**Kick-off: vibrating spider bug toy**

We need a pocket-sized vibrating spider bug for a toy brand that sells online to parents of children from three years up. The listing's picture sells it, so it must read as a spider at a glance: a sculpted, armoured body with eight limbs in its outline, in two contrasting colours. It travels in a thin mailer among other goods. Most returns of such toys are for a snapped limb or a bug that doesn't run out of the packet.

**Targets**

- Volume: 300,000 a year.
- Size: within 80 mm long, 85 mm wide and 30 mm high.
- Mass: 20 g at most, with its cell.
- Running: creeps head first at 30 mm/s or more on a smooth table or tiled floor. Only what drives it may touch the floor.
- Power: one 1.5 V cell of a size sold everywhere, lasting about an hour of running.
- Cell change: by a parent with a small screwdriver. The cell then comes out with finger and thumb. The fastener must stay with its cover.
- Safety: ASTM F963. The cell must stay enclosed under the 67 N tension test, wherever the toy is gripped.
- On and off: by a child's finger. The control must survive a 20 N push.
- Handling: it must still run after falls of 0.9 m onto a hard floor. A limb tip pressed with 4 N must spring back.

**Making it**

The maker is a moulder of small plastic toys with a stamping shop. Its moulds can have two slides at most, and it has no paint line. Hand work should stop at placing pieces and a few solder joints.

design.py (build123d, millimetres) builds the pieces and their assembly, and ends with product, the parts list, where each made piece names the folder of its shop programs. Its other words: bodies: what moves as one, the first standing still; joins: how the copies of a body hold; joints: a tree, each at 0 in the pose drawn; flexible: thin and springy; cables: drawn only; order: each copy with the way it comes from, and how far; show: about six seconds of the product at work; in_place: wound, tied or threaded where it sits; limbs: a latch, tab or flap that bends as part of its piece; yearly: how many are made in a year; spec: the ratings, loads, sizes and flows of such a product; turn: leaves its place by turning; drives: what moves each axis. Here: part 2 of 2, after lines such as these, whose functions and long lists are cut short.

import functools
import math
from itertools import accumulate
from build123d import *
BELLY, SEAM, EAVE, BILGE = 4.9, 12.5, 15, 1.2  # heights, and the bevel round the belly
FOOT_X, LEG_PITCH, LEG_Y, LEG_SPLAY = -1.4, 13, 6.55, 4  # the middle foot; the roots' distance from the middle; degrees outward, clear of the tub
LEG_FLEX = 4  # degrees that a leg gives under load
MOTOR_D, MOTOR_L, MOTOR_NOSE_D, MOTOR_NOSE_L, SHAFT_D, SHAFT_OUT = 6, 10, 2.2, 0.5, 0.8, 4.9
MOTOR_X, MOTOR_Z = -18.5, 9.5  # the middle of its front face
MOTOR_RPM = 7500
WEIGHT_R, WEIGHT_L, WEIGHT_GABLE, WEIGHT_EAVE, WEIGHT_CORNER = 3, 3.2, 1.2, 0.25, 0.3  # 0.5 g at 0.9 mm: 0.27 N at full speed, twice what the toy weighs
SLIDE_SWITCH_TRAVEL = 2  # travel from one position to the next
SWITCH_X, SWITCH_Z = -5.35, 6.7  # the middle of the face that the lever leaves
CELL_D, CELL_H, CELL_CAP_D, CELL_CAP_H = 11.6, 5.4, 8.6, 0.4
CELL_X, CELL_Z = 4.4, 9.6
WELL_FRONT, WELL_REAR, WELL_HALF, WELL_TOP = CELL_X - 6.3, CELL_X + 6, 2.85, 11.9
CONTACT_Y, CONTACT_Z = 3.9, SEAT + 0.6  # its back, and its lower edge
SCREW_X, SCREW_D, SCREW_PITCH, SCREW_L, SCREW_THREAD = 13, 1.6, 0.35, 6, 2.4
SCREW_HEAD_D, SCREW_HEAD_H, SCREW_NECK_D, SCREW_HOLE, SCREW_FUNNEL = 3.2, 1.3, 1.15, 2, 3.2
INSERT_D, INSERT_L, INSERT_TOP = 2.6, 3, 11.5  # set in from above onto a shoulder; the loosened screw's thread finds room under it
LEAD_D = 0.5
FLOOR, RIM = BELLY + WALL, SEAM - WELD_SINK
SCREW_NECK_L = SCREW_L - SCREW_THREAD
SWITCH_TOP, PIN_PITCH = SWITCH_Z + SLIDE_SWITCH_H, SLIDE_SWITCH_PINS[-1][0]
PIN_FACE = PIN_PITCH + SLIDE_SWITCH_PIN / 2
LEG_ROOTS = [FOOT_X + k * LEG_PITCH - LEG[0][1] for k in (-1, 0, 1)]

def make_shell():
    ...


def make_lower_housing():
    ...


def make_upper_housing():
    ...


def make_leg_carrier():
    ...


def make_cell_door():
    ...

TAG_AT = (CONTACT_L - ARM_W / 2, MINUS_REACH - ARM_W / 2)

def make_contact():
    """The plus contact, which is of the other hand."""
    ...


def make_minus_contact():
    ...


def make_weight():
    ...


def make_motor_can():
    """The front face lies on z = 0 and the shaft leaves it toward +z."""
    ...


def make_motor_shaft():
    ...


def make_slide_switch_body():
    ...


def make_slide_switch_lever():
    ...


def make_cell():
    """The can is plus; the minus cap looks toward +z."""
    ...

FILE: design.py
def make_screw():
    with BuildPart() as screw:
        Cylinder(SCREW_HEAD_D / 2, SCREW_HEAD_H, align=(Align.CENTER, Align.CENTER, Align.MIN))
        fillet(screw.edges().group_by(Axis.Z)[-1], 0.6)
        Cylinder(SCREW_NECK_D / 2, SCREW_NECK_L, align=(Align.CENTER, Align.CENTER, Align.MAX))
        with Locations((0, 0, -SCREW_NECK_L)):
            Cylinder(SCREW_D / 2, SCREW_THREAD, align=(Align.CENTER, Align.CENTER, Align.MAX))
        chamfer(screw.edges().group_by(Axis.Z)[0], 0.2)
        with BuildSketch(Plane.XY.offset(SCREW_HEAD_H)):  # cross recess, PH0
            Rectangle(1.7, 0.45)
            Rectangle(0.45, 1.7)
        extrude(amount=-0.8, mode=Mode.SUBTRACT)
    return screw.part


def make_insert():
    with BuildPart() as insert:
        Cylinder(INSERT_D / 2, INSERT_L, align=(Align.CENTER, Align.CENTER, Align.MAX))
        Hole(SCREW_D / 2)
    return insert.part


def lead(*points):
    """The way of a wire inside the core."""
    return [["core", list(p)] for p in points]


MOTOR_AT = Location(Plane((MOTOR_X, 0, MOTOR_Z), x_dir=(0, -1, 0), z_dir=(-1, 0, 0)))
SWITCH_AT = Location(Plane((SWITCH_X, 0, SWITCH_TOP), x_dir=(0, -1, 0), z_dir=(0, 0, -1)))
MINUS_AT, PLUS_AT = (Location(Plane((CELL_X, side * CONTACT_Y, CONTACT_Z), x_dir=(0, 0, 1), z_dir=(0, -side, 0))) for side in (1, -1))

if __name__ == "__main__":
    assembly = Compound(children=[
        Location() * make_lower_housing(),  # Lower housing-1
        Location() * make_upper_housing(),  # Upper housing-1
        Location() * make_leg_carrier(),  # Leg carrier-1
        Location() * make_shell(),  # Shell-1
        Location() * make_cell_door(),  # Cell door-1
        Location((SCREW_X, 0, BELLY), (180, 0, 0)) * make_screw(),  # Door screw-1
        Location((SCREW_X, 0, INSERT_TOP)) * make_insert(),  # Door insert-1
        Location((CELL_X, 0, CELL_Z), (-90, 0, 0)) * make_cell(),  # Cell-1
        PLUS_AT * make_contact(),  # Contact-1
        MINUS_AT * make_minus_contact(),  # Minus contact-1
        SWITCH_AT * make_slide_switch_body(),  # Switch body-1
        SWITCH_AT * make_slide_switch_lever(),  # Switch lever-1
        MOTOR_AT * make_motor_can(),  # Motor can-1
        MOTOR_AT * make_motor_shaft(),  # Motor shaft-1
        MOTOR_AT * Pos(0, 0, SHAFT_OUT - WEIGHT_L) * make_weight(),  # Weight-1
    ])

MOTOR = "coreless vibration motor 6 x 10 with eccentric weight, 13 ohm winding, 1.3 V, 40 mA, 7500 rpm"
SWITCH = "slide switch SPDT, 8.5 x 3.7, 2 mm travel, lever 3"
ORANGE = "#ff9d0a plastic"
LEGS = {f"{place} {hand} leg": (x, side) for place, x in zip(("front", "middle", "rear"), LEG_ROOTS) for hand, side in (("right", 1), ("left", -1))}
BRUSH_CAP = MOTOR_X + MOTOR_L - 0.4
TAG_X, TAG_Z = CELL_X - TAG_AT[1], CONTACT_Z + TAG_AT[0]
TOY_PULL = 67  # newtons: the tension test of ASTM F963


def beat(angle):
    """A quarter turn of the weight: the legs give as it pulls down, and spring back as it lifts the nose."""
    flex = round(LEG_FLEX * (1 + math.cos(math.radians(angle))) / 2, 1)
    return {"move": {"motor": angle, **dict.fromkeys(LEGS, flex)}, "seconds": 0.2, "steady": True}


product = {
    "name": "Vibrating toy spider",
    "yearly": 300000,
    "pieces": {
        "Shell": {"folder": "shell", "material": "PVC", "finish": "#1c37a6 plastic"},  # the stiff, tough toy grade of 70 Shore D, which shrinks 0.5%, bends without breaking and takes solvent cement
        "Lower housing": {"folder": "lower_housing", "material": "ABS", "finish": ORANGE},
        "Upper housing": {"folder": "upper_housing", "material": "ABS", "finish": ORANGE},
        "Cell door": {"folder": "cell_door", "material": "ABS", "finish": ORANGE, "threads": [{"male": False, "d": SCREW_D, "pitch": SCREW_PITCH, "from": [SCREW_X, 0, BELLY], "to": [SCREW_X, 0, FLOOR]}]},
        "Leg carrier": {"folder": "leg_carrier", "material": "TPE", "finish": "#e6dad2 rubber"},
        "Contact": {"folder": "contact", "material": "stainless spring steel 301", "finish": "nickel", "flexible": True},
        "Minus contact": {"folder": "minus_contact", "material": "stainless spring steel 301", "finish": "nickel", "flexible": True},
        "Weight": {"bought": MOTOR, "material": "brass", "finish": "brass", "grams": 0.5},
        "Motor can": {"bought": MOTOR, "material": "steel, nickel plated", "finish": "nickel", "grams": 1.15},
        "Motor shaft": {"bought": MOTOR, "material": "stainless steel", "finish": "steel", "grams": 0.06},
        "Switch body": {"bought": SWITCH, "material": "zinc steel", "finish": "zinc steel", "grams": 0.24},
        "Switch lever": {"bought": SWITCH, "material": "pom", "finish": "black plastic", "grams": 0.04},
        "Cell": {"bought": "alkaline button cell LR44 (AG13), 1.5 V, 120 mAh", "material": "steel, nickel plated", "finish": "nickel", "grams": 2},
        "Door screw": {"bought": "captive pan head screw M1.6 x 6, cross recess, with locking patch", "material": "steel", "finish": "nickel", "grams": 0.13,
                       "threads": [{"male": True, "d": SCREW_D, "pitch": SCREW_PITCH, "from": [0, 0, -SCREW_NECK_L], "to": [0, 0, -SCREW_L]}]},
        "Door insert": {"bought": "INSERT M1.6x3"},
    },
    "bodies": {"core": [], "rotor": ["Motor shaft-1", "Weight-1"], "slider": ["Switch lever-1"]},
    "joins": [
        ["Leg carrier-1", "Upper housing-1", "overmould"],
        ["Upper housing-1", "Lower housing-1", "weld"],  # ultrasonic; the roof is drawn standing on the director, before it sinks 0.3 onto the rim
        ["Contact-1", "Lower housing-1", "press"],  # each barb bites 0.15
        ["Minus contact-1", "Lower housing-1", "press"],
        ["Contact-1", "Switch body-1", "solder"],  # the arm is drawn as the iron leaves it, laid against the pin
        ["Door insert-1", "Lower housing-1", "press"],  # set hot, so that its knurl, 3 across, melts 0.2 into the bore's wall; drawn without the knurl
        ["Shell-1", "Upper housing-1", "glue"],  # solvent cement for PVC on ABS: over 30 mm2 in each mortise, which bears 120 N
    ],
    "joints": [
        {"name": "motor", "type": "hinge", "on": "core", "moves": "rotor", "at": [MOTOR_X, 0, MOTOR_Z], "axis": [1, 0, 0]},
        {"name": "switch", "type": "slide", "on": "core", "moves": "slider", "at": [SWITCH_X, 0, SWITCH_Z], "axis": [0, -1, 0], "range": [0, SLIDE_SWITCH_TRAVEL]},
    ],
    "limbs": [{"name": name, "of": "Leg carrier-1", "box": [[x - 3, side * LEG_Y - 2.5, -0.5], [x + 7, side * LEG_Y + 2.5, SEAM - 0.1]], "at": [x, side * LEG_Y, SEAM], "axis": [0, -1, 0], "range": [0, LEG_FLEX]} for name, (x, side) in LEGS.items()],
    "drives": [{"joint": "motor", "by": ["Motor can-1", "Motor shaft-1"], "rated": 0.00004, "peak": 0.0001, "speed": MOTOR_RPM * 6, "brake": False}],
    # One rail: the LR44 cell, 1.5 V behind some 5 ohm, which leaves the motor 1.3 V at its 40 mA and gives 45 mAh at that drain; 85 mA stalled.
    # There is no driver, brake, encoder or sensor; the slide switch is the stop.
    # Plus: Contact-1, whose arm lies on the switch's pin at -y -> lever -> middle pin -> red lead -> motor -> blue lead -> the tag of Minus contact-1.
    "cables": [  # the motor's own leads, cut too short to reach the seam or the cell; their ends and the arm are soldered in one row over the switch
        {"d": LEAD_D, "finish": "red plastic", "through": lead((BRUSH_CAP, -1, MOTOR_Z + 1.6), (SWITCH_X - 1.8, -0.7, 11.4), (SWITCH_X - 0.4, 0, SWITCH_TOP + 2))},
        {"d": LEAD_D, "finish": "blue plastic", "through": lead((BRUSH_CAP, 1.2, MOTOR_Z + 1.6), (SWITCH_X, 1.2, 11.5), (TAG_X - 0.7, 1.6, 12.1), (TAG_X, PIN_FACE - 0.2, TAG_Z))},
    ],
    "order": [
        {"put": ["Lower housing-1"]},
        {"put": ["Door insert-1"], "from": [0, 0, 1], "travel": 14},
        {"put": ["Switch body-1", "Switch lever-1"], "from": [0, 0, 1], "travel": 16},
        {"put": ["Contact-1", "Minus contact-1"], "from": [0, 0, 1], "travel": 14},
        {"put": ["Motor can-1", "Motor shaft-1", "Weight-1"], "from": [0, 0, 1], "travel": 14},  # the three joints are soldered next
        {"group": "back", "steps": [{"put": ["Upper housing-1"]}, {"put": ["Leg carrier-1"], "in_place": "poured"}]},  # the rubber is moulded in place
        {"put": ["@back"], "from": [0, 0, 1], "travel": 20},
        {"put": ["Cell-1"], "from": [0, 0, -1], "travel": 18},
        {"put": ["Cell door-1"], "turn": {"at": [WELL_FRONT, 0, BELLY], "axis": [0, 1, 0], "angle": 50}, "from": [0, 0, -1], "travel": 10},
        {"put": ["Door screw-1"], "from": [0, 0, -1], "travel": 10},
        {"put": ["Shell-1"], "from": [0, 0, 1], "travel": 20},
    ],
    "show": [{"move": {"switch": SLIDE_SWITCH_TRAVEL}, "seconds": 0.6}, *(beat(90 * quarter) for quarter in range(1, 25)), {"move": {"switch": 0, **dict.fromkeys(LEGS, 0)}, "seconds": 0.6}],
    "spec": {
        "size": [72, 76, 26], "grams": 14, "volts": 1.5, "watts": 0.06, "run_hours": 1,
        "loads": [{"joint": "switch", "newtons": 20}, {"on": "Cell door-1", "newtons": TOY_PULL, "way": [0, 0, -1], "at": [CELL_X, 0, CELL_Z - CELL_D / 2]}],  # a child's finger; a pull on the door's bulge
    },
}
